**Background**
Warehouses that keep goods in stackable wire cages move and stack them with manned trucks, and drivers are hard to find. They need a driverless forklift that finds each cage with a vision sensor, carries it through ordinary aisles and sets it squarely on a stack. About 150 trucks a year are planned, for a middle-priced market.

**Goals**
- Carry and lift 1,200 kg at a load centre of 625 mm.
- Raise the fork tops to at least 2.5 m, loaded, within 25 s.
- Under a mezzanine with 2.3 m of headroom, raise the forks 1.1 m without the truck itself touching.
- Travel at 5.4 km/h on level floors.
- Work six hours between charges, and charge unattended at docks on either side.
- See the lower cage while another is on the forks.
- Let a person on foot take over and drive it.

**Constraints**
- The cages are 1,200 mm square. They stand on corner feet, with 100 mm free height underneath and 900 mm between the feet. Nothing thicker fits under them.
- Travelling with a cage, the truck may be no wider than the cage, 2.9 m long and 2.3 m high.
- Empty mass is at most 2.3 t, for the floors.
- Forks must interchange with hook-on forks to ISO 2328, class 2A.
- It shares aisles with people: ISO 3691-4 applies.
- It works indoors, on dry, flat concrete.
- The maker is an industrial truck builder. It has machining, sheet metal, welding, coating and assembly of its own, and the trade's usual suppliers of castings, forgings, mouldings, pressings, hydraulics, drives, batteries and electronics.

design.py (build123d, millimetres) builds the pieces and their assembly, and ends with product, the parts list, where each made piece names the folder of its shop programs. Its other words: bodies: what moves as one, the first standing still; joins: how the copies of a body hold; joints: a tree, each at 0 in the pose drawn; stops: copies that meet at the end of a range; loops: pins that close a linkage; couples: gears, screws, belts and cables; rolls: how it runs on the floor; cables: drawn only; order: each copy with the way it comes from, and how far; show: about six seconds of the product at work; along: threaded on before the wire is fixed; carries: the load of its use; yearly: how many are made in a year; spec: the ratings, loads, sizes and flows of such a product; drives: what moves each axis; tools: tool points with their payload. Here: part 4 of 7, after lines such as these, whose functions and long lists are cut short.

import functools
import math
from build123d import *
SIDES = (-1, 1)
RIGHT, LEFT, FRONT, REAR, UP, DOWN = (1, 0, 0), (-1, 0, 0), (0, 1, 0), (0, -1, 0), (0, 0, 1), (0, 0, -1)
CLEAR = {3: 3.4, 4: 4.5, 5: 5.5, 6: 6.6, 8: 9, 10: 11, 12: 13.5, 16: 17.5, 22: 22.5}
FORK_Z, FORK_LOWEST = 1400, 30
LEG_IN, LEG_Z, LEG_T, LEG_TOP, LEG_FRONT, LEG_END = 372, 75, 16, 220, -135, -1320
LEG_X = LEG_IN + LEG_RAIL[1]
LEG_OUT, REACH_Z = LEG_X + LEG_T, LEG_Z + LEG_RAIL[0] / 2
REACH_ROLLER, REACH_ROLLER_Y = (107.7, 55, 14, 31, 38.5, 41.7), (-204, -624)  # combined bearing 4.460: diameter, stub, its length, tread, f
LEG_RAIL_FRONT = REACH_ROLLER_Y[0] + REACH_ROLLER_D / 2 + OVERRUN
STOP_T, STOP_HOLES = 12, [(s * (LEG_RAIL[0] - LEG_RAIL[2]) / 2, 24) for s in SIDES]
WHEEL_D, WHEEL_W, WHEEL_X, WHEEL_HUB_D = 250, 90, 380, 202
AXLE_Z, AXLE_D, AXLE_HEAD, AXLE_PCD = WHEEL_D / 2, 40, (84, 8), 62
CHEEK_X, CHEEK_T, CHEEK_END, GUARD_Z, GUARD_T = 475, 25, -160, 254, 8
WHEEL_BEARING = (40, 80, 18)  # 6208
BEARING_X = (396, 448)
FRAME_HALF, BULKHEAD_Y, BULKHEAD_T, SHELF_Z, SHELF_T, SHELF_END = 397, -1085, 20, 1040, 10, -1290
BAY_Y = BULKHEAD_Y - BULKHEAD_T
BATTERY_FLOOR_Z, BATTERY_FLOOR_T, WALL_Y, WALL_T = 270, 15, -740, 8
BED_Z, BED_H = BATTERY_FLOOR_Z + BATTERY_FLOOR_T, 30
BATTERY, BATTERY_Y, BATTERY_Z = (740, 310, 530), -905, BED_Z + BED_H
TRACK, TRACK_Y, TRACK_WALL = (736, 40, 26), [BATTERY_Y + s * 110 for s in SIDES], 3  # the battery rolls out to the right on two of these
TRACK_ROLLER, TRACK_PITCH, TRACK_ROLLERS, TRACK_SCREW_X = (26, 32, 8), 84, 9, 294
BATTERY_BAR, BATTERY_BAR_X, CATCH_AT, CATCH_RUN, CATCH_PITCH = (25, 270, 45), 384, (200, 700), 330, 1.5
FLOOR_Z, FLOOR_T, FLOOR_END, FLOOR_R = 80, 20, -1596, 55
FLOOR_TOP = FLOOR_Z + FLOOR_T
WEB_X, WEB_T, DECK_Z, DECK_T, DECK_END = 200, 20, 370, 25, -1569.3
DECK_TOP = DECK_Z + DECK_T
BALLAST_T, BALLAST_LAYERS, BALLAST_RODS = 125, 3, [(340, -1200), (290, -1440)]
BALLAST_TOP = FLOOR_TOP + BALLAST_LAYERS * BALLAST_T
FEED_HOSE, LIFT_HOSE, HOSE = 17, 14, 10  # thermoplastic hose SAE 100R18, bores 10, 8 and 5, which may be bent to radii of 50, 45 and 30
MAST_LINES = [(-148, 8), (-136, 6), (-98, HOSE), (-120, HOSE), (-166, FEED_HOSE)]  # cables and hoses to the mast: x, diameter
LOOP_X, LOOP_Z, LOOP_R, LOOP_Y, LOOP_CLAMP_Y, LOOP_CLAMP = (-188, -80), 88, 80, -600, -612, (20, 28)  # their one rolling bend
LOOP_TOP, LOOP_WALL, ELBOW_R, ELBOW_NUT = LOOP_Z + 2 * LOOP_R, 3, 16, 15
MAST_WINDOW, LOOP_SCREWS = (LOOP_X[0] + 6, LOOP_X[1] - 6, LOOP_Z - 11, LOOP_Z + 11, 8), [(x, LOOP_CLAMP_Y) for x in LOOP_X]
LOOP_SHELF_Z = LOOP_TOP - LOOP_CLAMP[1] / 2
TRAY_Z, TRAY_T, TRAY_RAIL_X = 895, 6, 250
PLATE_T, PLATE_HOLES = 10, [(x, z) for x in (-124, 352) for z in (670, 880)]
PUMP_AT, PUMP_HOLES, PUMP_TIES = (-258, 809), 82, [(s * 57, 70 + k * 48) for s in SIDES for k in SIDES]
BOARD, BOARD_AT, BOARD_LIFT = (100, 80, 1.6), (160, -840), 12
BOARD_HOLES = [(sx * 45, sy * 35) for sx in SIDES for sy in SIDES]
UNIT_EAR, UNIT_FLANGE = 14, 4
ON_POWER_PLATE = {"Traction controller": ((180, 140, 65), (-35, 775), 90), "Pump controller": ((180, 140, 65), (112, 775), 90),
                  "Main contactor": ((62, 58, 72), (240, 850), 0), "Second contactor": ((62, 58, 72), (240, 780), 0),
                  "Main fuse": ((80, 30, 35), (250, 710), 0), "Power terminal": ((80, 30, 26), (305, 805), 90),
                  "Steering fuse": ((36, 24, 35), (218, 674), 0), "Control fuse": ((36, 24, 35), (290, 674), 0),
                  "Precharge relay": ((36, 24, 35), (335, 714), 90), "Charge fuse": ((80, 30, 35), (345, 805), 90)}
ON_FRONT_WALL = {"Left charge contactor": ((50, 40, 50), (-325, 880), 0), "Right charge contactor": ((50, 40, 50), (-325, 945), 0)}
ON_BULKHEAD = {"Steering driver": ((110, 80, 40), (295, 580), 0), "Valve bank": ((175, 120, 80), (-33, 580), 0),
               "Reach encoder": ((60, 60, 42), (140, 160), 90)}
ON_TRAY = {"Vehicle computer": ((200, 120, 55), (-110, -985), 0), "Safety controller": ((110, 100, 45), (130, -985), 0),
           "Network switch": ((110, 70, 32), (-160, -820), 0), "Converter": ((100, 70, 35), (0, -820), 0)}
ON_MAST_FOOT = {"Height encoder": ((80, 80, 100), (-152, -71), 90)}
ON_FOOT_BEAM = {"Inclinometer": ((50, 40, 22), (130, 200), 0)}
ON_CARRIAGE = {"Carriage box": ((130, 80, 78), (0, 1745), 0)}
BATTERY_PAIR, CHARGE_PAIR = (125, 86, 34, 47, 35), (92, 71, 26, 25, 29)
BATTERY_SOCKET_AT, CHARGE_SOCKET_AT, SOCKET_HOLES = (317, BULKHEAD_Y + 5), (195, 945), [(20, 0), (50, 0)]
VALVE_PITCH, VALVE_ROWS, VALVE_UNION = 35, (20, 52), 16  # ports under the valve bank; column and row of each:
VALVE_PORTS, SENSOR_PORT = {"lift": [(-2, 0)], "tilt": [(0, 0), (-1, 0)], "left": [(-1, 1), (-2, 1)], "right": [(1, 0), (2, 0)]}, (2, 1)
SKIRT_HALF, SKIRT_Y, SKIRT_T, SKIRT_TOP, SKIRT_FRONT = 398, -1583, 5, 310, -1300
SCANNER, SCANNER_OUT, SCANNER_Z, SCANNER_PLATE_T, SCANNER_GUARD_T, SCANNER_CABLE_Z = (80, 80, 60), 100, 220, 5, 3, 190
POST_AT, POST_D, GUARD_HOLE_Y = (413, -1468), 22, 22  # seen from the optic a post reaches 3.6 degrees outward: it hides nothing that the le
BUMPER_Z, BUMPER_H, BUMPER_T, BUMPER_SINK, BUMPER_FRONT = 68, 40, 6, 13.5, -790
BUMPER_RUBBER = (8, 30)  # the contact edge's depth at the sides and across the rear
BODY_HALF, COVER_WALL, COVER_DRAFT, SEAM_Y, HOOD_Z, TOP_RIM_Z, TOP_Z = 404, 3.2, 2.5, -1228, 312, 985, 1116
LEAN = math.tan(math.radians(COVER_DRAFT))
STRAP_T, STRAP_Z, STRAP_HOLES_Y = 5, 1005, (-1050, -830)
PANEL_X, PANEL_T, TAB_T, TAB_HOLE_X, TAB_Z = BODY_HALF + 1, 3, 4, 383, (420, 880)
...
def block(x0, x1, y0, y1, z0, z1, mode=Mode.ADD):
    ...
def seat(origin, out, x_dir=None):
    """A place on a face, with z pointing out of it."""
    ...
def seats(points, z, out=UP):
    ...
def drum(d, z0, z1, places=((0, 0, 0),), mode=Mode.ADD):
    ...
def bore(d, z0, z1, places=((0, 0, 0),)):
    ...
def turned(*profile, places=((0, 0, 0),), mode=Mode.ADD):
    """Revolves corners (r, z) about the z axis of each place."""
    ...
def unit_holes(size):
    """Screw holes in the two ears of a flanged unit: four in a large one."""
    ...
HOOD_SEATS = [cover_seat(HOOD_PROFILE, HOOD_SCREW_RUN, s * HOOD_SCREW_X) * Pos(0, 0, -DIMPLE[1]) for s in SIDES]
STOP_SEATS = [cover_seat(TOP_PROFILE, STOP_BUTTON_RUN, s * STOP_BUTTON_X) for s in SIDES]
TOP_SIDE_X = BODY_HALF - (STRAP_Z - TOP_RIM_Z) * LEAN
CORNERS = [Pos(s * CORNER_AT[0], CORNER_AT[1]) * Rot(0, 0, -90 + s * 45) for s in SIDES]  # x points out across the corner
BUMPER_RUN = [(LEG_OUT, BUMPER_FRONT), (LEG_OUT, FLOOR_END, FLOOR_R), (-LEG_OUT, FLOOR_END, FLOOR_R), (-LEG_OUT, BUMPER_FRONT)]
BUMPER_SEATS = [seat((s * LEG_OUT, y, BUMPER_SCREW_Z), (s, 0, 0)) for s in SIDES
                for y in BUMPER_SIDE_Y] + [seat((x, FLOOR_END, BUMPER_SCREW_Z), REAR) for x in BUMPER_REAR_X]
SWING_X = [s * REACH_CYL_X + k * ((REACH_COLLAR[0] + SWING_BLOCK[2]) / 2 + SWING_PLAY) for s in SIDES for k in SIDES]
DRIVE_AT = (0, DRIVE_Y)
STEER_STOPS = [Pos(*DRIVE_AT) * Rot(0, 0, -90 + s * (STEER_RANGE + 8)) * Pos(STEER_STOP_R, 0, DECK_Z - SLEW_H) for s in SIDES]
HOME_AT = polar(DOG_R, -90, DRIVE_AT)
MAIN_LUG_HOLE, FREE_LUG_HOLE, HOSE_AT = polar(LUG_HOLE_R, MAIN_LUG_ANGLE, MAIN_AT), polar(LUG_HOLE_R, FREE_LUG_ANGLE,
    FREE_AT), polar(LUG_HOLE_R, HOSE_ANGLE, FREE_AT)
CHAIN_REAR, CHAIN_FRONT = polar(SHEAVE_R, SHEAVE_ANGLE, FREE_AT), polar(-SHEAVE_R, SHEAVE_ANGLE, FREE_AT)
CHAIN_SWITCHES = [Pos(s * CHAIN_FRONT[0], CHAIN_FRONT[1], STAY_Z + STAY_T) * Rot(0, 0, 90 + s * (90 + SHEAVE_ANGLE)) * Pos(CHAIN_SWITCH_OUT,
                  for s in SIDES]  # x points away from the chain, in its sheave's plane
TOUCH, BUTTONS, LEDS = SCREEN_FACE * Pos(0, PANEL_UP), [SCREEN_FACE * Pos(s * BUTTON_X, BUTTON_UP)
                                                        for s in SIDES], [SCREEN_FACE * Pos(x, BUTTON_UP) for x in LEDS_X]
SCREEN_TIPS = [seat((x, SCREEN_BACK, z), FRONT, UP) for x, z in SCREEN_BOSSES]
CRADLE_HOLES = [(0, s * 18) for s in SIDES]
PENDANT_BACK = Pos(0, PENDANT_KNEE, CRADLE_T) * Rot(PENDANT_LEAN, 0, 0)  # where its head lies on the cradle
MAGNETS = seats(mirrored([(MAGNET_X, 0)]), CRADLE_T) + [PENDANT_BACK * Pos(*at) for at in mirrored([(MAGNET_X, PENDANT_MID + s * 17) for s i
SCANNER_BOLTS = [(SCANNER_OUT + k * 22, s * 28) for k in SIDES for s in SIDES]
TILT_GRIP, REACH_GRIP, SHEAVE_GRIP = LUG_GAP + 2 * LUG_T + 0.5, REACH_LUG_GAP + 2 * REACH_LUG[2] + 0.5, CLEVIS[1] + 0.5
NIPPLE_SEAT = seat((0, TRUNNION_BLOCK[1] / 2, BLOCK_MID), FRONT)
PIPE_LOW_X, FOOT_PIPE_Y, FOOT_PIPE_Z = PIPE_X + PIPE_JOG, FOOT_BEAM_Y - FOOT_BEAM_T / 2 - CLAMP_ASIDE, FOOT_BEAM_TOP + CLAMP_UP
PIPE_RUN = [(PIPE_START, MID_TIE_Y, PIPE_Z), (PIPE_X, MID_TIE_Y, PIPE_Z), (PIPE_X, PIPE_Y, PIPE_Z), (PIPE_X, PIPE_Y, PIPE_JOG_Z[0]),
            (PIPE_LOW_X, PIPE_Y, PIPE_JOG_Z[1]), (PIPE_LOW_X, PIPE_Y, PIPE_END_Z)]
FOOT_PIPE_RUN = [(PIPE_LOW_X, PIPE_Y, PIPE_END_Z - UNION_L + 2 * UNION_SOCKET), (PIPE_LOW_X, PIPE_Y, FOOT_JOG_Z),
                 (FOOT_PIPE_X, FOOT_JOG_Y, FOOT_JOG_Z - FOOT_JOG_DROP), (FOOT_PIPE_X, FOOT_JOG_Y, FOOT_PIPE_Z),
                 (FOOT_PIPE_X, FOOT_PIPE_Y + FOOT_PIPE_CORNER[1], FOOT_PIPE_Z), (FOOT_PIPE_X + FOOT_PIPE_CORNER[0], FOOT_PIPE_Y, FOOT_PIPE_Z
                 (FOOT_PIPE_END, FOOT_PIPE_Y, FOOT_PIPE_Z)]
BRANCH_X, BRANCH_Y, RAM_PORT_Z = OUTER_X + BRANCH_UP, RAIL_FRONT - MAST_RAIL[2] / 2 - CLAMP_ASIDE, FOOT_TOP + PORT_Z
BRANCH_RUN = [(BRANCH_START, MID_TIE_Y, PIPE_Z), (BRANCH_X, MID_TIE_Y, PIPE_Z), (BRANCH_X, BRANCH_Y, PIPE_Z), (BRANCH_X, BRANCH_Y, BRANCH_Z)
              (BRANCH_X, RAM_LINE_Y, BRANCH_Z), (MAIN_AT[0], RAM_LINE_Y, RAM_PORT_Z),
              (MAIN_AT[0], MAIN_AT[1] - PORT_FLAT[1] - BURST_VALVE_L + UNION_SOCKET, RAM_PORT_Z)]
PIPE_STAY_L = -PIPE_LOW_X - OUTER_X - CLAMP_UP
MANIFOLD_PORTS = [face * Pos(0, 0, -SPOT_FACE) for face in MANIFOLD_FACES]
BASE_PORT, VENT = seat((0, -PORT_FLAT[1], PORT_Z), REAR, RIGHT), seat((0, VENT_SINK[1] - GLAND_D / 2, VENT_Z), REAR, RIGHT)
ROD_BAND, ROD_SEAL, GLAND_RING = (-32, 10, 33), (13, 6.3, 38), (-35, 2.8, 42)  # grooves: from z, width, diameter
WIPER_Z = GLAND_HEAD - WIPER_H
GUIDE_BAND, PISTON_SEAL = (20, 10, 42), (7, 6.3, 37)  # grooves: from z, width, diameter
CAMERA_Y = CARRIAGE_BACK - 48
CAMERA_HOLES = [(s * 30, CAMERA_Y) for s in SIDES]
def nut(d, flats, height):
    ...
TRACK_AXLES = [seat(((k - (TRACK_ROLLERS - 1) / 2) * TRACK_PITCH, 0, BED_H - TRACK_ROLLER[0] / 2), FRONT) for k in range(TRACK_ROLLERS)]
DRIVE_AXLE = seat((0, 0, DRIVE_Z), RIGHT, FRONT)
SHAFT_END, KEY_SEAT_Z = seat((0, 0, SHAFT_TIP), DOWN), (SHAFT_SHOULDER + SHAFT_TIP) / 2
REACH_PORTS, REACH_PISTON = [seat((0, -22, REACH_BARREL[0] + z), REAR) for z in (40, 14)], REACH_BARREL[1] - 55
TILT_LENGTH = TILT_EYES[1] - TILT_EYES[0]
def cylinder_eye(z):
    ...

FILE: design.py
def make_tilt_barrel():
    with BuildPart() as p:
        drum(30, 16, 34)
        drum(60, 34, 215)
        drum(20, 25, 42, [seat((0, 0, z), LEFT) for z in (55, 190)])
        cylinder_eye(0)
        bore(50.1, 44, 184)
        bore(30.1, 184, 215)
    return p.part


def make_tilt_rod():
    with BuildPart() as p:
        drum(50, 72, 102)
        drum(30, 102, TILT_LENGTH - 16)
        cylinder_eye(TILT_LENGTH)
    return p.part


def fitting(d, flats, length, pipe_d):
    """Screws in to z = -12, with a hexagon body above that takes a pipe or a hose's end; oil passes along it."""
    way = pipe_d - 2 * PIPE_WALL
    with BuildPart() as p:
        add(nut(way, flats, length))
        drum(d, -12, 0)
        bore(way, -12, 0)
        bore(pipe_d, length - UNION_SOCKET, length)
    return p.part


def make_hollow_screw():
    with BuildPart() as p:
        drum(16, -35, 0)
        drum(24, 0, 16)
        bore(8, -35, 16)
    return p.part


BANJO_PORT_Z, BANJO_L = BANJO_HEXAGON + TIE_T + BANJO_RING[1] / 2, BANJO_HEXAGON + TIE_T + BANJO_RING[1] + 13
BANJO_REACH = math.dist(MAIN_AT, HOSE_AT)


def make_rod_banjo():
    """z = 0 is on its seal; the hexagon bears under the top tie, and the stud carries the oil through it."""
    with BuildPart() as p:
        add(nut(8, 27, BANJO_HEXAGON))
        drum(16, -24, 0)
        drum(BANJO_D, BANJO_HEXAGON, BANJO_L)
        bore(8, -24, BANJO_PORT_Z + 4)
        bore(8, -BANJO_D, BANJO_D, [seat((0, 0, BANJO_PORT_Z), RIGHT)])
    return p.part


def bent_tube(d, inside, r, *corners):
    """Adds a tube through corners (x, z) that starts along +x."""
    with BuildPart() as bend:
        with BuildLine(Plane.XZ):
            FilletPolyline(*corners, radius=r)
        with BuildSketch(Plane((corners[0][0], 0, corners[0][1]), z_dir=RIGHT)):
            Circle(d / 2)
            Circle(inside / 2, mode=Mode.SUBTRACT)
        sweep()
    add(bend.part)


def make_banjo_end():
    """The free-lift hose's end: a ring on the top tie, and a pipe that turns down through the tie's slot."""
    d, height = BANJO_RING
    with BuildPart() as p:
        drum(d, 0, height)
        bore(8, 0, d, [seat((0, 0, height / 2), RIGHT)])
        bent_tube(12, 8, 15, (d / 2 - 3, height / 2), (BANJO_REACH, height / 2), (BANJO_REACH, -TIE_T - 5))
        bore(BANJO_D + 0.2, 0, height)
    return p.part

def hose_elbow(d):
    """A swaged hose end: its ferrule lies along x in the loop's clamp, and its nut points down."""
    half = LOOP_CLAMP[0] / 2
    with BuildPart() as p:
        drum(d, -half - 2, half, [seat((0, 0, 0), RIGHT)])
        bore(d - 6, -half - 2, half, [seat((0, 0, 0), RIGHT)])
        bent_tube(d - 2, d - 6, ELBOW_R, (half - 1, 0), (half + ELBOW_R, 0), (half + ELBOW_R, -ELBOW_R - 1))
        with BuildSketch(Plane((half + ELBOW_R, 0, -ELBOW_R))):
            RegularPolygon(d / 2 + 2, 6, major_radius=False)
            holes(d - 6, [(0, 0)])
        extrude(amount=-ELBOW_NUT)
    return p.part


def make_pipe_union():
    with BuildPart() as p:
        add(nut(PIPE_D - 2 * PIPE_WALL, 19, UNION_L))
        bore(PIPE_D, 0, UNION_SOCKET, [(0, 0, 0), (0, 0, UNION_L - UNION_SOCKET)])
    return p.part


def pipe_clamp(d, up):
    """The pipe lies along x, in front of the screw."""
    with BuildPart() as p:
        with BuildSketch(Plane.YZ):
            patch(-8, 23, 0, CLAMP_H, 3)
            SlotCenterPoint((2 * CLAMP_ASIDE, up), (CLAMP_ASIDE, up), d, mode=Mode.SUBTRACT)
        extrude(amount=10, both=True)
        bore(CLEAR[6], 0, CLAMP_H)
    return p.part


def pump_ties(y):
    return [seat((x, y, z), FRONT) for x, z in PUMP_TIES]


def make_pump_block():
    with BuildPart() as p:
        block(-70, 70, -19, 19, 0, 130)
        drum(34, 70, 115, [seat((0, 0, 95), LEFT)])  # lowering valve's coil
        drum(22, 70, 90, [seat((0, 0, z), RIGHT) for z in (45, 100)])  # pressure and return ports, G3/8
        bore(10, 0, 18, mirrored([(PUMP_HOLES / 2, 0)]))
        bore(CLEAR[6], -19, 19, pump_ties(0))
    return p.part


def make_pump_motor():
    with BuildPart() as p:
        turned((0, 19), (60, 19), (60, 165), (63, 165), (63, 215, 12), (0, 215), places=[seat((0, 0, 70), FRONT)])
        block(-66, 66, 19, 25, 12, 128)
        drum(12, 58, 78, [seat((0, 185, z), RIGHT) for z in (55, 85)])
        bore(CLEAR[6], 19, 25, pump_ties(0))
    return p.part


def make_pump_tank():
    with BuildPart() as p:
        with BuildSketch(Plane.XZ.offset(38)):
            patch(-110, 110, 5, 140, 18)
        extrude(amount=257)
        drum(115, -38, -19, [seat((0, 0, 70), FRONT)])
        block(-66, 66, -32, -19, 12, 128)
        drum(30, -38, -24, [seat((-88, 0, 45), FRONT)])  # filler cap
        bore(6, -13, 0, pump_ties(-19))
    return p.part


def make_chain_anchor():
    with BuildPart() as p:
        block(-8, 8, -10, 10, ANCHOR_STUD[0], ANCHOR_RISE)
        drum(12, -ANCHOR_STUD[1], ANCHOR_STUD[0])
    return p.part


# ---------------------------------------------------------------- bought: electrics and sensors

def flanged_unit(name):
    size = UNITS[name][0]
    length, width, height = size
    with BuildPart() as p:
        with BuildSketch():
            RectangleRounded(length + 2 * UNIT_EAR, width, 4)
            holes(CLEAR[5], unit_holes(size))
        extrude(amount=UNIT_FLANGE)
        with BuildSketch():
            RectangleRounded(length, width, 5)
        extrude(amount=height - 8)
        # studs, sockets or ports
        drum(12, height - 8, height, [(x * length / 5, 0) for x in ((-2, -1, 0, 1, 2) if length > 100 else (-1.5, 0, 1.5))])
    return p.part


UNITS = ON_POWER_PLATE | ON_BULKHEAD | ON_FRONT_WALL | ON_TRAY | ON_MAST_FOOT | ON_FOOT_BEAM | ON_CARRIAGE


def valve_port(column, row):
    return seat((column * VALVE_PITCH, -UNITS["Valve bank"][0][1] / 2, VALVE_ROWS[row]), REAR)


def make_valve_bank():
    with BuildPart() as p:
        add(flanged_unit("Valve bank"))
        with Locations(*(valve_port(*at) for ports in VALVE_PORTS.values() for at in ports)):
            add(nut(7, 19, VALVE_UNION))
        bore(14, -13, 0, [valve_port(*SENSOR_PORT)])
    return p.part


def make_load_sensor():
    with BuildPart() as p:
        add(nut(3, 22, 10))
        drum(14, -12, 0)
        drum(22, 10, 50)
    return p.part


def make_cable_reel():
    """A closed spring reel on its foot, with the slip ring's can at its inner end."""
    (can, near, far), axle = REEL_X, [seat((0, *REEL_AT), RIGHT)]
    with BuildPart() as p:
        with BuildSketch(Plane.XY.offset(FOOT_TOP)):
            patch(REEL_HOLES[0][0] - 8, far, REEL_HOLES[0][1] - 12, REEL_HOLES[1][1] + 12, 4)
            holes(CLEAR[5], REEL_HOLES)
        extrude(amount=UNIT_FLANGE)
        block(near, far, REEL_AT[0] - 30, REEL_AT[0] + 30, FOOT_TOP, REEL_AT[1] - 30)
        drum(REEL_D, near, far, axle)
        drum(60, can, near, axle)
        drum(16, REEL_AT[1], REEL_AT[1] + 60, [REEL_OUTLET])
    return p.part


FEELER_AXIS = [seat((0, 0, CHAIN_SWITCH[2] / 2), RIGHT)]


def make_chain_switch():
    length, width, height = CHAIN_SWITCH
    with BuildPart() as p:
        with BuildSketch():
            patch(0, length, -width / 2, width / 2, 2)
            holes(CLEAR[4], CHAIN_SWITCH_HOLES)
        extrude(amount=height)
        bore(8, 0, 10, FEELER_AXIS)
    return p.part


def make_chain_feeler():
    """The taut chain holds this roller plunger in; it springs out against a slack or broken one."""
    x = CHAIN[1] / 2 + FEELER_D / 2 - CHAIN_SWITCH_OUT
    with BuildPart() as p:
        drum(8, x, 10, FEELER_AXIS)
        drum(FEELER_D, -5, 5, [seat((x, 0, CHAIN_SWITCH[2] / 2), FRONT)])
    return p.part


def make_cable_grip():
    with BuildPart() as p:
        add(nut(8, 20, 16))
        turned((4, -STAY_T), (8, -STAY_T), (8, 0), (4, 0))
    return p.part


def socket_half(length, width, height, overlap, pitch):
    """The fixed half of a connector: its leads enter at x = 0."""
    with BuildPart() as p:
        with BuildSketch():
            patch(0, length, -width / 2, width / 2, 3)
            holes(CLEAR[6], SOCKET_HOLES)
        extrude(amount=height)
        block(length - overlap, length, 4 - width / 2, width / 2 - 4, 4, height - 4, Mode.SUBTRACT)
    return p.part


def plug_half(length, width, height, overlap, pitch):
    """The loose half, as it sits in the fixed one; its handle pulls it along x."""
    end = 2 * length - overlap
    with BuildPart() as p:
        with BuildSketch():
            patch(length, end, -width / 2, width / 2, 3)
        extrude(amount=height)
        block(length - overlap, length, 4 - width / 2, width / 2 - 4, 4, height - 4)
        with BuildSketch(Plane.YZ.offset(end - 30)):
            strip([(width / 2, height), (width / 2, height + 38, 14), (-width / 2, height + 38, 14), (-width / 2, height)], 8)
        extrude(amount=16)
    return p.part


BATTERY_STEP = BATTERY[2] - 80  # the plug lies here while the battery rolls
BATTERY_GLANDS = [seat((BATTERY_SOCKET_AT[0] + k * BATTERY_PAIR[4] / 2, -45, BATTERY_STEP + 30), FRONT) for k in (-1, 1, -3)]  # plus, minus, signals


def make_battery():
    length, width, height = BATTERY
    catch = seat((CATCH_AT[0], width / 2, CATCH_AT[1] - BATTERY_Z), FRONT, RIGHT)
    with BuildPart() as p:
        block(-length / 2, length / 2, -width / 2, width / 2, 0, BATTERY_STEP)
        block(-length / 2, 150, -width / 2, width / 2, 0, height)
        block(150, length / 2 - 10, 15 - width / 2, BATTERY_GLANDS[0].position.Y, BATTERY_STEP, height - 20)  # terminal box
        drum(28, 0, 25, BATTERY_GLANDS)
        bore(24, -14, 0, [seat((x, s * width / 2, height - 110), (0, s, 0)) for x in (-340, 340) for s in SIDES])  # lifting holes
        block(length / 2 - 60, length / 2, -70, 70, 220, 320, Mode.SUBTRACT)  # a bar in a recess, for a hand or a hook
        drum(20, -70, 70, [seat((length / 2 - 11, 0, 270), FRONT)])
        # the catch drops into the hole at home, and the slot's end stops the battery before it can tip off its rollers
        with BuildSketch(Plane(catch)):
            SlotCenterPoint((-CATCH_RUN / 2, 0), (0, 0), 11)
        extrude(amount=-6, mode=Mode.SUBTRACT)
        bore(12, -12, 0, [catch])
    return p.part


def grommet(hole, grip, inside):
    """z = 0 is on the outer face."""
    r = hole / 2
    with BuildPart() as p:
        turned((inside / 2, 2), (r + 2.5, 2), (r + 2.5, 0), (r, 0), (r, -grip), (r + 0.8, -grip), (r - 0.5, -grip - 2), (inside / 2, -grip - 2))
    return p.part


def make_cable_entry():
    with BuildPart() as p:
        with BuildSketch():
            x0, x1, z0, z1, r = MAST_WINDOW
            patch(x0 - 0.3, x1 + 0.3, z0 - 0.3, z1 + 0.3, r)
            for x, d in MAST_LINES:
                holes(d + 0.5, [(x, LOOP_Z)])
        extrude(amount=8)
    return p.part


def make_loop_clamp():
    with BuildPart() as p:
        with BuildSketch(Plane.XZ):
            patch(LOOP_X[0] - 8, LOOP_X[1] + 8, 0, LOOP_CLAMP[1], 2)
            for x, d in MAST_LINES:
                holes(d - 0.06, [(x, LOOP_CLAMP[1] / 2)])
        extrude(amount=LOOP_CLAMP[0] / 2, both=True)
        bore(CLEAR[6], 0, LOOP_CLAMP[1], [(x, 0) for x in LOOP_X])
        block(LOOP_X[0] - 8, LOOP_X[1] + 6, -LOOP_CLAMP[0], LOOP_CLAMP[0], LOOP_CLAMP[1] / 2 - 0.5, LOOP_CLAMP[1] / 2 + 0.5, Mode.SUBTRACT)  # its parting
    return p.part


def make_scanner():
    """Hangs upside down from z = 0; x points out."""
    with BuildPart() as p:
        with BuildSketch():
            RectangleRounded(*SCANNER[:2], 8)
        extrude(amount=-SCANNER[2])
        turned((0, -SCANNER[2]), (30, -SCANNER[2]), (30, -66), (23, -66), (19, -106, 5), (0, -106), places=[(8, 0)])
        bore(5, -10, 0, SCANNER_TOP)
        bore(4, -9, 0, SCANNER_FRONT)
    return p.part


SCANNER_TOP = seats([(x - SCANNER_OUT, y) for x, y in SCANNER_BOLTS], 0)
SCANNER_FRONT = [seat((SCANNER[0] / 2, s * GUARD_HOLE_Y, -SCANNER[2] / 2), RIGHT) for s in SIDES]


def make_contact_edge():
    """One profile, with a sealed eyelet over each of the rail's screws."""
    (side, rear), rail = BUMPER_RUBBER, inset(BUMPER_RUN, BUMPER_T)
    x, y = LEG_OUT + BUMPER_T + side, FLOOR_END - BUMPER_T - rear
    with BuildPart() as p:
        with BuildSketch():
            outline(*rail, (-x, BUMPER_FRONT), (-x, y, FLOOR_R + BUMPER_T + side), (x, y, FLOOR_R + BUMPER_T + side), (x, BUMPER_FRONT))
        extrude(amount=BUMPER_H)
        bore(BUMPER_SINK + 0.5, BUMPER_T, BUMPER_T + rear, [Pos(0, 0, -BUMPER_Z) * s for s in BUMPER_SEATS])
    return p.part


def make_charging_plate():
    with BuildPart() as p:
        with BuildSketch():
            RectangleRounded(*CHARGER[:2], 6)
            holes(8, CHARGER_STUDS)
        extrude(amount=CHARGER[2])
        block(-100, 100, -1.5, 1.5, CHARGER[2] - 3, CHARGER[2], Mode.SUBTRACT)
        bore(5, 0, 13, CHARGER_SCREWS)
    return p.part


def make_charging_bar():
    with BuildPart() as p:
        with BuildSketch(Plane.XY.offset(CHARGER[2])):
            RectangleRounded(168, 24, 4)
        extrude(amount=3)
        drum(8, -16, CHARGER[2])
        bore(6, CHARGER[2] + 2, CHARGER[2] + 3, [(x, 0) for x in (-66, 0, 66)])
    return p.part


def make_photocell():
    with BuildPart() as p:
        with BuildSketch():
            Rectangle(*PHOTOCELL[:2])
        extrude(amount=PHOTOCELL[2])
        bore(3, 0, 7, PHOTOCELL_HOLES)
    return p.part


def make_tip_photocell():
    with BuildPart() as p:
        block(-36, -2, 0.05 - GROOVE_W / 2, GROOVE_W / 2 - 0.05, 0, TIP_POCKET[1] - 1)
    return p.part


def make_panel_knob():
    """A low boss on a rim, with a slot for a coin or driver."""
    (rim, rim_h), (boss, boss_h), (wide, long, deep) = KNOB_RIM, KNOB_BOSS, KNOB_SLOT
    with BuildPart() as p:
        turned((0, -KNOB_STUD), (4, -KNOB_STUD), (4, 0), (rim / 2, 0), (rim / 2, rim_h, 2), (boss / 2 + 1, rim_h), (boss / 2, boss_h, 4), (0, boss_h))
        with BuildSketch(Plane.XY.offset(boss_h)):
            SlotOverall(long, wide, rotation=90)
        extrude(amount=-deep, mode=Mode.SUBTRACT)
    return p.part


def make_lock_pin():
    """A sprung index pin; it drops into a notch of the fork bar."""
    with BuildPart() as p:
        turned((0, -51), (5.8, -51), (6.8, -50), (6.8, -38), (8, -38), (8, 0), (11, 0), (11, 8), (14, 12), (14, 22, 3), (0, 22))
    return p.part


def panel_device(*head):
    """A 22 mm panel device: its head above z = 0, its threaded neck and contacts below."""
    with BuildPart() as p:
        turned((0, -30), (10, -30), (10, -15), (11, -15), (11, 0), *head)
    return p.part


def make_key_switch():
    with BuildPart() as p:
        add(panel_device((15, 0), (15, 8, 2), (10, 8), (10, 16), (0, 16)))
        block(-11, 11, -1.5, 1.5, 16, 42)
    return p.part


def make_touch_panel():
    with BuildPart() as p:
        with BuildSketch():
            RectangleRounded(*BEZEL[:2], 5)
        extrude(amount=BEZEL[2])
        block(-128, 128, -80, 80, -30, 0)
        block(-DISPLAY[0] / 2 - 1.5, DISPLAY[0] / 2 + 1.5, -DISPLAY[1] / 2 - 1.5, DISPLAY[1] / 2 + 1.5, BEZEL[2] - 1, BEZEL[2], Mode.SUBTRACT)
        bore(3, 0, 6, BEZEL_SCREWS)
    return p.part


def make_display():
    with BuildPart() as p:
        block(-DISPLAY[0] / 2, DISPLAY[0] / 2, -DISPLAY[1] / 2, DISPLAY[1] / 2, BEZEL[2] - 1, BEZEL[2])
    return p.part


def make_status_lamp():
    with BuildPart() as p:
        turned((0, -14), (4, -14), (4, 0), (5.5, 0), (5.5, 2, 1), (0, 2))
    return p.part


def make_speaker():
    with BuildPart() as p:
        block(-32, 32, -16, 8, 0, 14)
        turned((0, -4), (20, -4), (41, 16), (41, 20), (37, 20), (8, 10), (0, 12), places=[seat((0, 0, HEAD_H / 2), REAR)])
        block(-10, 10, -16, 0, 14, 35)
        bore(4, 0, 10, mirrored([(SPEAKER_HOLE_X, 0)]))
    return p.part


def make_lidar():
    with BuildPart() as p:
        with BuildSketch():
            RectangleRounded(116, 30, 6)
            holes(CLEAR[5], mirrored([(LIDAR_HOLES[1][0], 0)]))
        extrude(amount=4)
        with BuildSketch():
            RectangleRounded(80, 80, 8)
        extrude(amount=40)
        turned((0, 40), (33, 40), (33, 71, 5), (0, 71))
    return p.part


SMALL_CAMERA_SIDES = [seat((s * SMALL_CAMERA[0] / 2, 0, 0), (s, 0, 0)) for s in SIDES]


def make_small_camera():
    """Looks along +z."""
    with BuildPart() as p:
        with BuildSketch():
            RectangleRounded(*SMALL_CAMERA[:2], 6)
        extrude(amount=SMALL_CAMERA[2] / 2, both=True)
        drum(16, 0, SMALL_CAMERA[2] / 2 + 3, [(x, 0) for x in (-19, 0, 19)])
        bore(5, -12, 0, SMALL_CAMERA_SIDES)
    return p.part


def make_stacking_camera():
    """Looks along +y: depth lens, emitter and colour lens."""
    with BuildPart() as p:
        with BuildSketch(Plane.XZ):
            patch(-CAMERA[0] / 2, CAMERA[0] / 2, 0, CAMERA[2], 5)
        extrude(amount=CAMERA[1] / 2, both=True)
        drum(20, 0, 2, [seat((x, CAMERA[1] / 2, CAMERA[2] / 2), FRONT) for x in (-28, 0, 28)])
        bore(4, 0, 9, mirrored([(CAMERA_HOLES[1][0], 0)]))
    return p.part


def make_pendant():
    """A crowned head that narrows toward its keypad and its back, on a loop handle."""
    (inner, outer), bar = GRIP_OUT, CRADLE_T + 14
    with BuildPart() as p:
        with BuildSketch(Plane.YZ):
            outline((75, 16), (PENDANT_KNEE - 1, CRADLE_T, 12), (PENDANT_HEEL, CRADLE_T, 5), (PENDANT_HEEL, bar, 5),
                    (GRIP_FOOT, inner - 4, 8), (GRIP_FOOT, outer, 5), (60, outer + 2))
            outline((50, bar + 10, 5), (32, bar, 12), (PENDANT_HEEL + 14, bar, 5), (PENDANT_HEEL - 4, inner, 5), (43, inner + 2, 5), mode=Mode.SUBTRACT)
        extrude(amount=GRIP_W / 2, both=True)
        fillet(p.faces().filter_by(Plane.YZ).edges(), GRIP_ROUND)
        for out, width, height, corner in PENDANT_ROWS:
            with BuildSketch(Plane(PENDANT_BACK * Pos(0, PENDANT_MID, out))):
                RectangleRounded(width, height, corner)
        loft()
        bore(10, CRADLE_T, CRADLE_T + 3, CRADLE_HOLES)  # room for the cradle's screws
        bore(12.1, 0, 3, MAGNETS)
    return p.part


def make_pendant_magnet():
    with BuildPart() as p:
        drum(12, 0, 3)
    return p.part


def make_pendant_keys():
    with BuildPart() as p:
        with BuildSketch():
            RectangleRounded(*KEYPAD[:2], 4)
        extrude(amount=KEYPAD[2])
    return p.part


def make_pendant_button():
    with BuildPart() as p:
        with BuildSketch():
            RectangleRounded(*KEYPAD_KEY[:2], 2)
        extrude(amount=KEYPAD_KEY[2])
    return p.part


def make_pendant_stop():
    d, height = PENDANT_STOP
    with BuildPart() as p:
        turned((0, 0), (d / 2 - 3, 0), (d / 2 - 3, 3), (d / 2, 3), (d / 2, height, 4), (0, height))
    return p.part


def make_pendant_gland():
    d, length = GRIP_GLAND
    with BuildPart() as p:
        turned((2.5, 0), (d / 2, 0), (d / 2 - 1, length), (2.5, length))
    return p.part


# ---------------------------------------------------------------- where every copy stands; of a pair, the left one is first

def side_plates(x, t):
    return [Location(Plane.YZ.offset(-x - t)), Location(Plane.YZ.offset(x))]


def cross_plate(y):
    """Its front face at y."""
    return Location(Plane.XZ.offset(-y))


def turned_over(t):
    """One flat piece on both sides: the left copy is the right one turned over."""
    return [Pos(0, 0, t) * Rot(0, 180, 0), Location()]


def flat_pair(z, t):
    return [Pos(0, 0, z) * flip for flip in turned_over(t)]


def outward(x, y, z):
    return [seat((s * x, y, z), (s, 0, 0), FRONT) for s in SIDES]


def upright(at, z):
    return [Pos(s * at[0], at[1], z) for s in SIDES]


def on_each(places, *others):
    return [a * b for a in places for b in others]


def raised(places, by):
    return on_each(places, Pos(0, 0, by))


def from_below(places, by=0):
    return on_each(places, Pos(0, 0, -by) * Rot(180, 0, 0))


UNIT_FACES = [(ON_POWER_PLATE, cross_plate(BAY_Y - PLATE_T)), (ON_BULKHEAD, cross_plate(BAY_Y)), (ON_FRONT_WALL, cross_plate(WALL_Y - WALL_T)),
              (ON_TRAY, Pos(0, 0, TRAY_Z + TRAY_T)), (ON_MAST_FOOT, Pos(0, 0, FOOT_TOP)),
              (ON_FOOT_BEAM, cross_plate(FOOT_BEAM_Y - FOOT_BEAM_T)), (ON_CARRIAGE, cross_plate(CARRIAGE_BACK))]
DRIVE, STEER = Pos(*DRIVE_AT), Pos(*PINION_AT, DECK_TOP)
MOTOR, SERVO, PINION = DRIVE * Pos(0, 0, MOTOR_Z), STEER * Pos(0, 0, PLANETARY_L), Pos(*PINION_AT, PINION_Z)
BRAKE, ENCODER = MOTOR * Pos(0, 0, MOTOR_L), MOTOR * Pos(0, 0, MOTOR_L + BRAKE_L)
LEG_RAILS = [seat((s * LEG_X, LEG_RAIL_FRONT, REACH_Z), REAR, (0, 0, s)) for s in SIDES]
REACH_CYLINDERS = [seat((s * REACH_CYL_X, SWING_Y, REACH_CYL_Z), FRONT, RIGHT) for s in SIDES]
REACH_PINS = [seat((s * (REACH_CYL_X - REACH_LUG_GAP / 2 - REACH_LUG[2]), REACH_PIN_Y, REACH_CYL_Z), (-s, 0, 0)) for s in SIDES]
TRUNNION_BLOCKS = [Location(Plane(origin=(s * (REACH_SIDE_X + TRUNNION_BLOCK[2]), *TRUNNION), x_dir=(0, -s, 0), z_dir=(-s, 0, 0))) for s in SIDES]
TILT_CYLINDER = seat((0, TILT_EYES[0], TILT_Z), FRONT, RIGHT)
TILT_PINS = [seat((LUG_GAP / 2 + LUG_T, y, TILT_Z), RIGHT) for y in TILT_EYES]
INNER_RAILS = [seat((s * INNER_X, RAIL_Y, RAIL_Z), UP, (0, s, 0)) for s in SIDES]
MAIN_BASES = [place * Rot(0, 0, turn) for turn, place in zip((LEFT_PORT_TURN, 0), upright(MAIN_AT, FOOT_TOP))]
FREE_BASES = [place * Rot(0, 0, -s * FREE_PORT_TURN) for s, place in zip(SIDES, upright(FREE_AT, FREE_BASE_Z))]
MAIN_GLANDS, FREE_GLANDS = upright(MAIN_AT, MAIN_GLAND_Z), upright(FREE_AT, FREE_GLAND_Z)
RAM_GUIDES, PISTONS = upright(MAIN_AT, MAIN_PISTON_Z), upright(FREE_AT, FREE_PISTON_Z)
SKEWS = [Rot(0, 0, s * SHEAVE_ANGLE) for s in SIDES]
CLEVISES = [place * skew for place, skew in zip(upright(FREE_AT, CLEVIS_Z), SKEWS)]
SHEAVES = on_each(CLEVISES, seat((0, 0, CLEVIS_PIN_Z), FRONT))
ANCHORS = [place * skew for at, z in ((CHAIN_REAR, BRACKET_Z + BRACKET_T), (CHAIN_FRONT, CHAIN_LUG_Z))
           for place, skew in zip(upright(at, z + ANCHOR_LUG_T), SKEWS)]
MANIFOLD_PLACE = Pos(MANIFOLD_X, MID_TIE_Y, MID_TIE_TOP)
PIPE_STAY = seat((-OUTER_X, PIPE_Y + CLAMP_ASIDE, PIPE_STAY_Z), LEFT, DOWN)
PIPE_CLAMPS = [*(Pos(x, MID_TIE_Y - CLAMP_ASIDE, MID_TIE_TOP) for x in PIPE_CLAMPS_X), PIPE_STAY * Pos(0, 0, PIPE_STAY_L),
               Pos(FOOT_CLAMP_X, FOOT_PIPE_Y + CLAMP_ASIDE, FOOT_BEAM_TOP) * Rot(0, 0, 180)]
PIPE_UNIONS = [seat(end, way) * Pos(0, 0, -UNION_SOCKET) for end, way in ((PIPE_RUN[-1], DOWN), (FOOT_PIPE_RUN[-1], RIGHT))]
GUIDES = [seat((s * GUIDE_AT[0], *GUIDE_AT[1:]), (-s, 0, 0)) for s in SIDES]
BANJO_ENDS = [Location(Plane(place.position, x_dir=(s * (HOSE_AT[0] - MAIN_AT[0]), HOSE_AT[1] - MAIN_AT[1], 0)))
              for s, place in zip(SIDES, upright(MAIN_AT, INNER_TOP))]
ELBOWS = [Pos(x, LOOP_CLAMP_Y, LOOP_TOP) * Rot(0, 0, -90) for x, d in MAST_LINES]
CARRIAGE_SEATS = [seat((s * (CARRIAGE_SIDE_X + CARRIAGE_T), RAIL_Y, z), (s, 0, 0), UP) for s in SIDES for z in CARRIAGE_ROLLERS_Z]
TRACKS = [Pos(0, y, BED_Z) for y in TRACK_Y]
FORKS = [seat((s * FORK_X - FORK[1] / 2, FORK_FACE, FORK_Z), RIGHT, FRONT) for s in SIDES]
SCANNERS = on_each(CORNERS, Pos(SCANNER_OUT, 0, SCANNER_Z))
CHARGERS, PHOTOCELLS = outward(CONTACT_X, *CHARGER_AT), [seat((s * CONTACT_X, *at), (s, 0, 0), FRONT) for s in SIDES for at in PHOTOCELLS_AT]
BATTERY_SOCKET, CHARGE_SOCKET = Pos(*BATTERY_SOCKET_AT, TRAY_Z) * Rot(0, 0, 90), cross_plate(WALL_Y - WALL_T) * Pos(*CHARGE_SOCKET_AT)
PUMP = cross_plate(BAY_Y) * Pos(*PUMP_AT)
PALLET_CAMERA = Pos(*PALLET_CAMERA_AT) * Rot(-90 - PALLET_CAMERA_TILT, 0, 0)
OBSTACLE_CAMERA = Pos(0, *OBSTACLE_AT) * Rot(90 + OBSTACLE_TILT, 0, 0)
HEAD_TIPS = seats(mirrored(HEAD_BOSSES), HEAD_Z, DOWN)
BOARD_POSTS = [Pos(BOARD_AT[0] + x, BOARD_AT[1] + y, TRAY_Z) for x, y in BOARD_HOLES]
WHEEL_RINGS = [place for pair in zip(*(outward(x, 0, AXLE_Z) for x in BEARING_X)) for place in pair]
SHEAVE_RINGS = raised(SHEAVES, -SHEAVE_BEARING[2] / 2)

PLACES = {
    "Bulkhead": [cross_plate(BULKHEAD_Y)],
    "Reach rail": LEG_RAILS,
    "Leg plate": side_plates(LEG_X, LEG_T),
    "Sill": side_plates(LEG_IN, FRAME_HALF - LEG_IN),
    "Battery floor": [Pos(0, 0, BATTERY_FLOOR_Z)],
    "Battery guide": [Pos(0, 0, BATTERY_Z + 15)],
    "Hose tray": [Pos(0, 0, LOOP_Z - FEED_HOSE / 2 - LOOP_WALL)],
    "Front wall": [cross_plate(WALL_Y)],
    "Tray rail": flat_pair(TRAY_Z - SHELF_T, SHELF_T),
    "Rear floor": [Pos(0, 0, FLOOR_Z)],
    "Deck web": side_plates(WEB_X, WEB_T),
    "Drive deck": [Pos(0, 0, DECK_Z)],
    "Skirt": [Pos(0, 0, FLOOR_TOP)],
    "Scanner post": upright(POST_AT, FLOOR_TOP),
    "Scanner plate": flat_pair(SCANNER_Z, SCANNER_PLATE_T),
    "Shelf": [Pos(0, 0, SHELF_Z)],
    "Button stand": [Pos(s.position.X, s.position.Y, SHELF_Z + SHELF_T) for s in STOP_SEATS],
    "Shelf gusset": side_plates(355, SHELF_T),

    "Hood tab": side_plates(HOOD_TAB_X, HOOD_TAB_T),
    "Cover strap": [seat((s * TOP_SIDE_X, 0, STRAP_Z), (s, 0, LEAN), FRONT) * Pos(0, 0, -COVER_WALL - STRAP_T) for s in SIDES],
    "Wheel block": on_each([cross_plate(LEG_FRONT)], *turned_over(LEG_FRONT - CHEEK_END)),
    "Wheel cheek": side_plates(CHEEK_X, CHEEK_T),
    "Wheel guard": flat_pair(GUARD_Z, GUARD_T),
    "Reach stop": raised(LEG_RAILS, -STOP_T),
    "Ballast": [flat_pair(FLOOR_TOP + k * BALLAST_T, BALLAST_T)[side] for side in (0, 1) for k in range(BALLAST_LAYERS)],
    "Ballast rod": seats(mirrored(BALLAST_RODS), FLOOR_Z + 422),
    "Ballast washer": seats(mirrored(BALLAST_RODS), BALLAST_TOP),
    "Ballast nut": seats(mirrored(BALLAST_RODS), BALLAST_TOP + 3),
    "Battery": [Pos(0, BATTERY_Y, BATTERY_Z)],
    "Battery bar": upright((BATTERY_BAR_X, BATTERY_Y), BED_Z), "Contact carrier": side_plates(CONTACT_X - CONTACT_T, CONTACT_T),
    "Plug shelf": [Pos(0, 0, TRAY_Z - SHELF_T)], "Battery socket": [BATTERY_SOCKET], "Battery plug": [BATTERY_SOCKET],
    "Charge socket": [CHARGE_SOCKET], "Charge plug": [CHARGE_SOCKET],
    "Roller track": TRACKS, "Track roller": raised(on_each(TRACKS, *TRACK_AXLES), -TRACK_ROLLER[1] / 2),
    "Battery catch": [seat((CATCH_AT[0], WALL_Y, CATCH_AT[1]), FRONT)],
    "Power plate": [cross_plate(BAY_Y)],
    "Tray": [Pos(0, 0, TRAY_Z)],
    "Board standoff": BOARD_POSTS,
    "Relay board": [Pos(*BOARD_AT, TRAY_Z + BOARD_LIFT)],
    **{name: [face * Pos(*at) * Rot(0, 0, turn)] for units, face in UNIT_FACES for name, (size, at, turn) in units.items()},
    "Pump block": [PUMP], "Pump motor": [PUMP], "Pump tank": [PUMP],
    "Service cover": [cross_plate(SKIRT_Y)],
    "Scanner": SCANNERS,
    "Scanner guard": on_each(SCANNERS, Pos(SCANNER[0] / 2, 0, -SCANNER[2])),
    "Bumper rail": [Pos(0, 0, BUMPER_Z)], "Contact edge": [Pos(0, 0, BUMPER_Z)],
    "Hood": [Location()], "Top cover": [Location()],
    "Stop button": raised(STOP_SEATS, 0.1), "Stop button nut": from_below(STOP_SEATS, COVER_WALL),
    "Side panel": side_plates(PANEL_X, PANEL_T),
    "Panel tab": [cross_plate(WALL_Y + TAB_T) * Pos(s * TAB_HOLE_X, z) * Rot(0, 0, 90 - 90 * s) for s in SIDES for z in TAB_Z],
    "Panel knob": outward(PANEL_OUT, *KNOB_AT),
    "Panel pad": outward(PANEL_X - PAD_T, *KNOB_AT), "Hood pad": outward(HOOD_TAB_X + HOOD_TAB_T, *KNOB_AT),
    "Deck pad": raised(HOOD_SEATS, -COVER_WALL - PAD_T), "Hood washer": HOOD_SEATS, "Cable entry": [cross_plate(BULKHEAD_Y - 1)],
    "Charging plate": CHARGERS, "Charging bar": on_each(CHARGERS, *(Pos(*h) for h in CHARGER_STUDS)), "Docking photocell": PHOTOCELLS,
    # load wheels
    "Stub axle": outward(CHEEK_X + CHEEK_T, 0, AXLE_Z),
    "Axle collar": outward(BEARING_X[1] + WHEEL_BEARING[2], 0, AXLE_Z),
    "Bearing spacer": outward(BEARING_X[0] + WHEEL_BEARING[2], 0, AXLE_Z),
    "Wheel inner ring": WHEEL_RINGS, "Wheel outer ring": WHEEL_RINGS,
    "Load hub": outward(WHEEL_X, 0, AXLE_Z), "Load tyre": outward(WHEEL_X, 0, AXLE_Z), "Load band": outward(WHEEL_X, 0, AXLE_Z),
    "Axle locknut": outward(BEARING_X[0] - 8, 0, AXLE_Z),
    # drive unit
    "Gear case": [DRIVE], "Gear output": [DRIVE], "Gear idler": [DRIVE], "Gear input": [DRIVE],
    **{name: [DRIVE * DRIVE_AXLE * Pos(0, 0, -DRIVE_W / 2)] for name in ("Drive hub", "Drive tyre", "Drive band")},
    "Ring gear": [DRIVE * Pos(0, 0, GEAR_Z)],
    "Slewing inner ring": [DRIVE * Pos(0, 0, GEAR_Z + GEAR_T)], "Slewing outer ring": [DRIVE * Pos(0, 0, GEAR_Z + GEAR_T)],
    "Traction stator": [MOTOR], "Traction rotor": [MOTOR], "Brake": [BRAKE], "Brake disc": [BRAKE * Pos(0, 0, 6)],
    "Traction encoder": [ENCODER], "Encoder disc": [ENCODER * Pos(0, 0, 8)],
    "Planetary case": [STEER], "Planetary output": [STEER], "Planetary input": [STEER], "Steering stator": [SERVO], "Steering rotor": [SERVO],
    "Pinion": [PINION], "Pinion key": [STEER * Pos(PINION_BORE / 2 - 3.5, 0, KEY_SEAT_Z)],
    "Pinion washer": from_below([PINION]),
    "Home switch": [Pos(*HOME_AT, DECK_TOP)], "Steering stop": STEER_STOPS,
    # reach frame
    "Reach side": side_plates(REACH_SIDE_X, REACH_SIDE_T),
    "Cross plate": [cross_plate(CROSS_Y)], "Rear beam": [cross_plate(REACH_END + BEAM_T)],
    "Reach roller": [seat((s * (REACH_SIDE_X + REACH_SIDE_T), y, REACH_Z), (s, 0, 0), FRONT) for s in SIDES for y in REACH_ROLLER_Y],
    "Tilt lug": [place * Pos(y, TILT_Z) * Rot(0, 0, turn) for y, turn in zip(TILT_EYES, (0, 180)) for place in side_plates(LUG_GAP / 2, LUG_T)],
    "Clamp shelf": seats(LOOP_SCREWS, LOOP_SHELF_Z - STOP_T), "Loop clamp": [Pos(0, LOOP_CLAMP_Y, LOOP_SHELF_Z)],
    "Tilt elbow": ELBOWS[2:4], "Lift elbow": ELBOWS[4:],
    "Reach barrel": REACH_CYLINDERS, "Reach rod": REACH_CYLINDERS,
    "Swing block": raised([seat((x, SWING_Y, REACH_CYL_Z), (-s, 0, 0), FRONT) for x, s in zip(SWING_X, 2 * SIDES)], -SWING_BLOCK[2] / 2),
    "Reach lug": on_each(upright((REACH_CYL_X, REACH_PIN_Y), REACH_CYL_Z), *on_each(side_plates(REACH_LUG_GAP / 2, REACH_LUG[2]), Rot(0, 0, 180))),
    "Reach pin": REACH_PINS, "Reach circlip": raised(REACH_PINS, -REACH_GRIP - 1.25),
    "Trunnion block": TRUNNION_BLOCKS, "Trunnion bush": raised(TRUNNION_BLOCKS, TRUNNION_BLOCK[2]),
    "Grease nipple": on_each(TRUNNION_BLOCKS, NIPPLE_SEAT),
    "Tilt barrel": [TILT_CYLINDER], "Tilt rod": [TILT_CYLINDER], "Tilt pin": TILT_PINS, "Tilt circlip": raised(TILT_PINS, -TILT_GRIP - 1.25),
    # outer mast
    "Foot plate": [Pos(0, 0, FOOT_Z)], "Foot beam": [cross_plate(FOOT_BEAM_Y)],
    "Outer rail": [seat((s * OUTER_X, RAIL_Y, RAIL_Z), UP, (0, s, 0)) for s in SIDES], "Foot cheek": side_plates(OUTER_X, TRUNNION_PLATE_T),
    "Trunnion plate": side_plates(OUTER_X, TRUNNION_PLATE_T), "Trunnion pin": outward(OUTER_X, *TRUNNION),
    "Middle tie": [Pos(0, MID_TIE_Y, MID_TIE_Z)], "Upper tie": [Pos(0, 0, UPPER_TIE_Z)], "Top band": [Pos(0, 0, BAND_Z[0])],
    "Band ear": [flat_pair(z, EAR_T)[side] for side in (0, 1) for z in EAR_Z],
    "Side gusset": side_plates(GUSSET_X, GUSSET_T),
    "Rear gusset": on_each([cross_plate(BAND_Y + BAND_T + GUSSET_T)], *turned_over(GUSSET_T)),
    "Pipe stay": [PIPE_STAY], "Feed pipe": [Pos(*PIPE_RUN[0])], "Foot pipe": [Pos(*FOOT_PIPE_RUN[0])],
    "Pipe clamp": PIPE_CLAMPS, "Pipe union": PIPE_UNIONS,
    "Hose clamp": [Pos(HOSE_CLAMP_X, FOOT_PIPE_Y + CLAMP_ASIDE, FOOT_BEAM_TOP) * Rot(0, 0, 180)],
    "Branch pipe": [Pos(*BRANCH_RUN[0])], "Branch clamp": [seat((OUTER_X, BRANCH_Y + CLAMP_ASIDE, BRANCH_CLAMP_Z), RIGHT, UP)],
    "Manifold": [MANIFOLD_PLACE], "Feed union": [MANIFOLD_PLACE * MANIFOLD_PORTS[0]], "Long union": [MANIFOLD_PLACE * MANIFOLD_PORTS[2]],
    "Port union": [MANIFOLD_PLACE * MANIFOLD_PORTS[1], *on_each(REACH_CYLINDERS, *REACH_PORTS)],
    "Guide lug": on_each(side_plates(GUIDE_AT[0], GUIDE_LUG[1]), Pos(0, GUIDE_AT[2])), "Guide roller": GUIDES,
    "Guide nut": from_below(GUIDES, GUIDE_LUG[1]), "Mast pad": flat_pair(WEAR_Z, WEAR_H), "Cable reel": [Location()],
    "Pad jack": outward(WEAR_END + JACK[1], *JACK_AT), "Jack nut": outward(GUSSET_X + GUSSET_T, *JACK_AT),
    "Pad washer": [seat((s * WEAR_SCREW_X, RAIL_BACK - WEAR_T, WEAR_Z + up), REAR) for s in SIDES for up in WEAR_SCREWS_UP],
    "Mast switch": [cross_plate(FOOT_BEAM_Y - FOOT_BEAM_T) * Pos(*MAST_SWITCH_AT)],
    # lift cylinders: the rams, then the free-lift pair
    "Cylinder base": MAIN_BASES + FREE_BASES,
    "Burst valve": on_each(MAIN_BASES + FREE_BASES, BASE_PORT),
    "Base washer": from_below(MAIN_BASES + FREE_BASES, TIE_T),
    "Ram barrel": raised(MAIN_BASES, BASE_H), "Free barrel": raised(FREE_BASES, BASE_H),
    "Gland": MAIN_GLANDS + FREE_GLANDS, "Rod band": raised(MAIN_GLANDS + FREE_GLANDS, ROD_BAND[0] + 0.1),
    "Bleed seal": on_each(MAIN_GLANDS, VENT), "Breather": on_each(FREE_GLANDS, VENT),
    "Rod seal": raised(MAIN_GLANDS + FREE_GLANDS, ROD_SEAL[0] + 0.1), "Wiper": raised(MAIN_GLANDS + FREE_GLANDS, WIPER_Z),
    "Gland O-ring": raised(MAIN_GLANDS + FREE_GLANDS, GLAND_RING[0] + GLAND_RING[1] / 2),
    "Ram guide": RAM_GUIDES, "Piston": PISTONS, "Guide band": raised(RAM_GUIDES + PISTONS, GUIDE_BAND[0] + 0.1),
    "Piston seal": raised(PISTONS, PISTON_SEAL[0] + 0.1),
    "Ram rod": upright(MAIN_AT, MAIN_ROD_Z), "Free rod": raised(PISTONS, PISTON_L - PISTON_SOCKET), "Stop tube": raised(RAM_GUIDES, PISTON_L),
    "Hollow screw": from_below(RAM_GUIDES, -17), "Bonded seal": from_below(PISTONS, -15),
    "Banjo seal": upright(MAIN_AT, MAIN_ROD_TOP), "Rod banjo": upright(MAIN_AT, MAIN_ROD_TOP + BANJO_SEAL[2]),
    "Banjo end": BANJO_ENDS, "Banjo nut": raised(BANJO_ENDS, BANJO_RING[1]),
    "Ram lug": [place * Pos(*MAIN_AT) * Rot(0, 0, MAIN_LUG_ANGLE) for place in flat_pair(UPPER_TIE_TOP, MAIN_LUG_T)],
    "Anchor lug": on_each(flat_pair(BRACKET_Z + BRACKET_T, ANCHOR_LUG_T), Pos(*FREE_AT)),
    "Clevis": CLEVISES, "Sheave": SHEAVES, "Sheave spacer": raised(SHEAVES, CLEVIS_SLOT[0] + 0.1), "Sheave pin": from_below(SHEAVES, -CLEVIS_Y[0]),
    "Sheave circlip": raised(SHEAVES, CLEVIS_Y[0] + SHEAVE_GRIP + 0.05),
    "Chain keeper": on_each(flat_pair(CLEVIS_Z + CLEVIS[2], KEEPER_T), Pos(*FREE_AT)),
    "Sheave inner ring": SHEAVE_RINGS, "Sheave outer ring": SHEAVE_RINGS,
    "Chain anchor": ANCHORS, "Anchor nut": from_below(ANCHORS, ANCHOR_LUG_T), "Anchor locknut": ANCHORS,
    # inner mast
    "Inner rail": INNER_RAILS,
    "Carriage rest": on_each(side_plates(INNER_X - MAST_RAIL[1], REST_BLOCK[2]), Pos(RAIL_FRONT, DOG[2] + LIFT_RANGE[0] - REST_BLOCK[1]),
                             Pos(RAIL_FRONT, DOG[3] + LIFT_RANGE[1])),
    "Lower tie": [Pos(0, 0, LOWER_TIE_Z)], "Top tie": [Pos(0, 0, TOP_TIE_Z)], "Cylinder bracket": flat_pair(BRACKET_Z, BRACKET_T),
    "Mast roller": [seat((s * INNER_X, RAIL_Y, z), (s, 0, 0), UP) for s in SIDES for z in MAST_ROLLERS_Z],
    # carriage
    "Carriage plate": [cross_plate(CARRIAGE_Y)],
    "Fork bar": [cross_plate(BAR_Y) * Pos(0, BAR_Z) * Rot(0, 0, 180), cross_plate(BAR_Y) * Pos(0, BAR_Z + CLASS_H)],
    "Carriage side": side_plates(CARRIAGE_SIDE_X, CARRIAGE_T), "Chain lug": flat_pair(CHAIN_LUG_Z, ANCHOR_LUG_T),
    "Carriage stop": side_plates(CARRIAGE_SIDE_X + CARRIAGE_T, DOG_T),
    "Cable stay": flat_pair(STAY_Z, STAY_T), "Cable grip": [Pos(*REEL_OUTLET, STAY_Z + STAY_T)],
    "Chain switch": CHAIN_SWITCHES, "Chain feeler": CHAIN_SWITCHES,
    "Roller shim": CARRIAGE_SEATS, "Carriage roller": raised(CARRIAGE_SEATS, ROLLER_SHIM[2]),
    "Fork": FORKS, "Lock pin": on_each(FORKS, seat((LOCK_Y, HOOK_TOP, FORK[1] / 2), FRONT)),
    "Tip photocell": on_each(FORKS, Pos(FORK[2], FORK_GROOVE[0][1], FORK[1] - TIP_POCKET[1])),
    "Backrest tab": [Pos(CARRIAGE_WIDE + REST_POST_T, REST_Y - REST_BAR[1] / 2 - REST_TAB[1], REST_TAB_Z)],
    "Backrest post": side_plates(CARRIAGE_WIDE, REST_POST_T), "Backrest hoop": [cross_plate(REST_Y)],
    "Backrest rail": [seat((REST_BAR[0] / 2 - REST_HALF, REST_Y, REST_RAIL_Z + REST_BAR[0] / 2), RIGHT, UP)],
    "Backrest bar": [Pos((k - (REST_BARS - 1) / 2) * REST_PITCH, REST_Y, REST_RAIL_Z + REST_BAR[0]) for k in range(REST_BARS)],
    "Camera stand": [Location()], "Camera guard": [cross_plate(CAMERA_Y + CAMERA[1] / 2) * Pos(0, CAMERA_Z)],
    "Stacking camera": [Pos(0, CAMERA_Y, CAMERA_Z)], "Pallet camera": [PALLET_CAMERA], "Camera hanger": [Location()],
    "Camera skid": [Pos(0, 0, SKID_Z)],
    # tower
    "Tower foot": [Pos(0, 0, SHELF_Z + SHELF_T)], "Column": [Location()], "Column front": [cross_plate(COLUMN_Y[1])],
    "Tower cap": [Pos(0, 0, COLUMN_Z[1])],
    "Screen plate": [cross_plate(COLUMN_Y[0])], "Screen housing": [Location()], "Insert": SCREEN_TIPS[::2] + SCREEN_TIPS[1::2] + HEAD_TIPS,
    "Long screen post": SCREEN_TIPS[::2], "Short screen post": SCREEN_TIPS[1::2], "Head post": HEAD_TIPS,
    **{name: raised(places, WALL_PLAY) for name, places in (("Touch panel", [TOUCH]), ("Display", [TOUCH]), ("Status lamp", LEDS))},
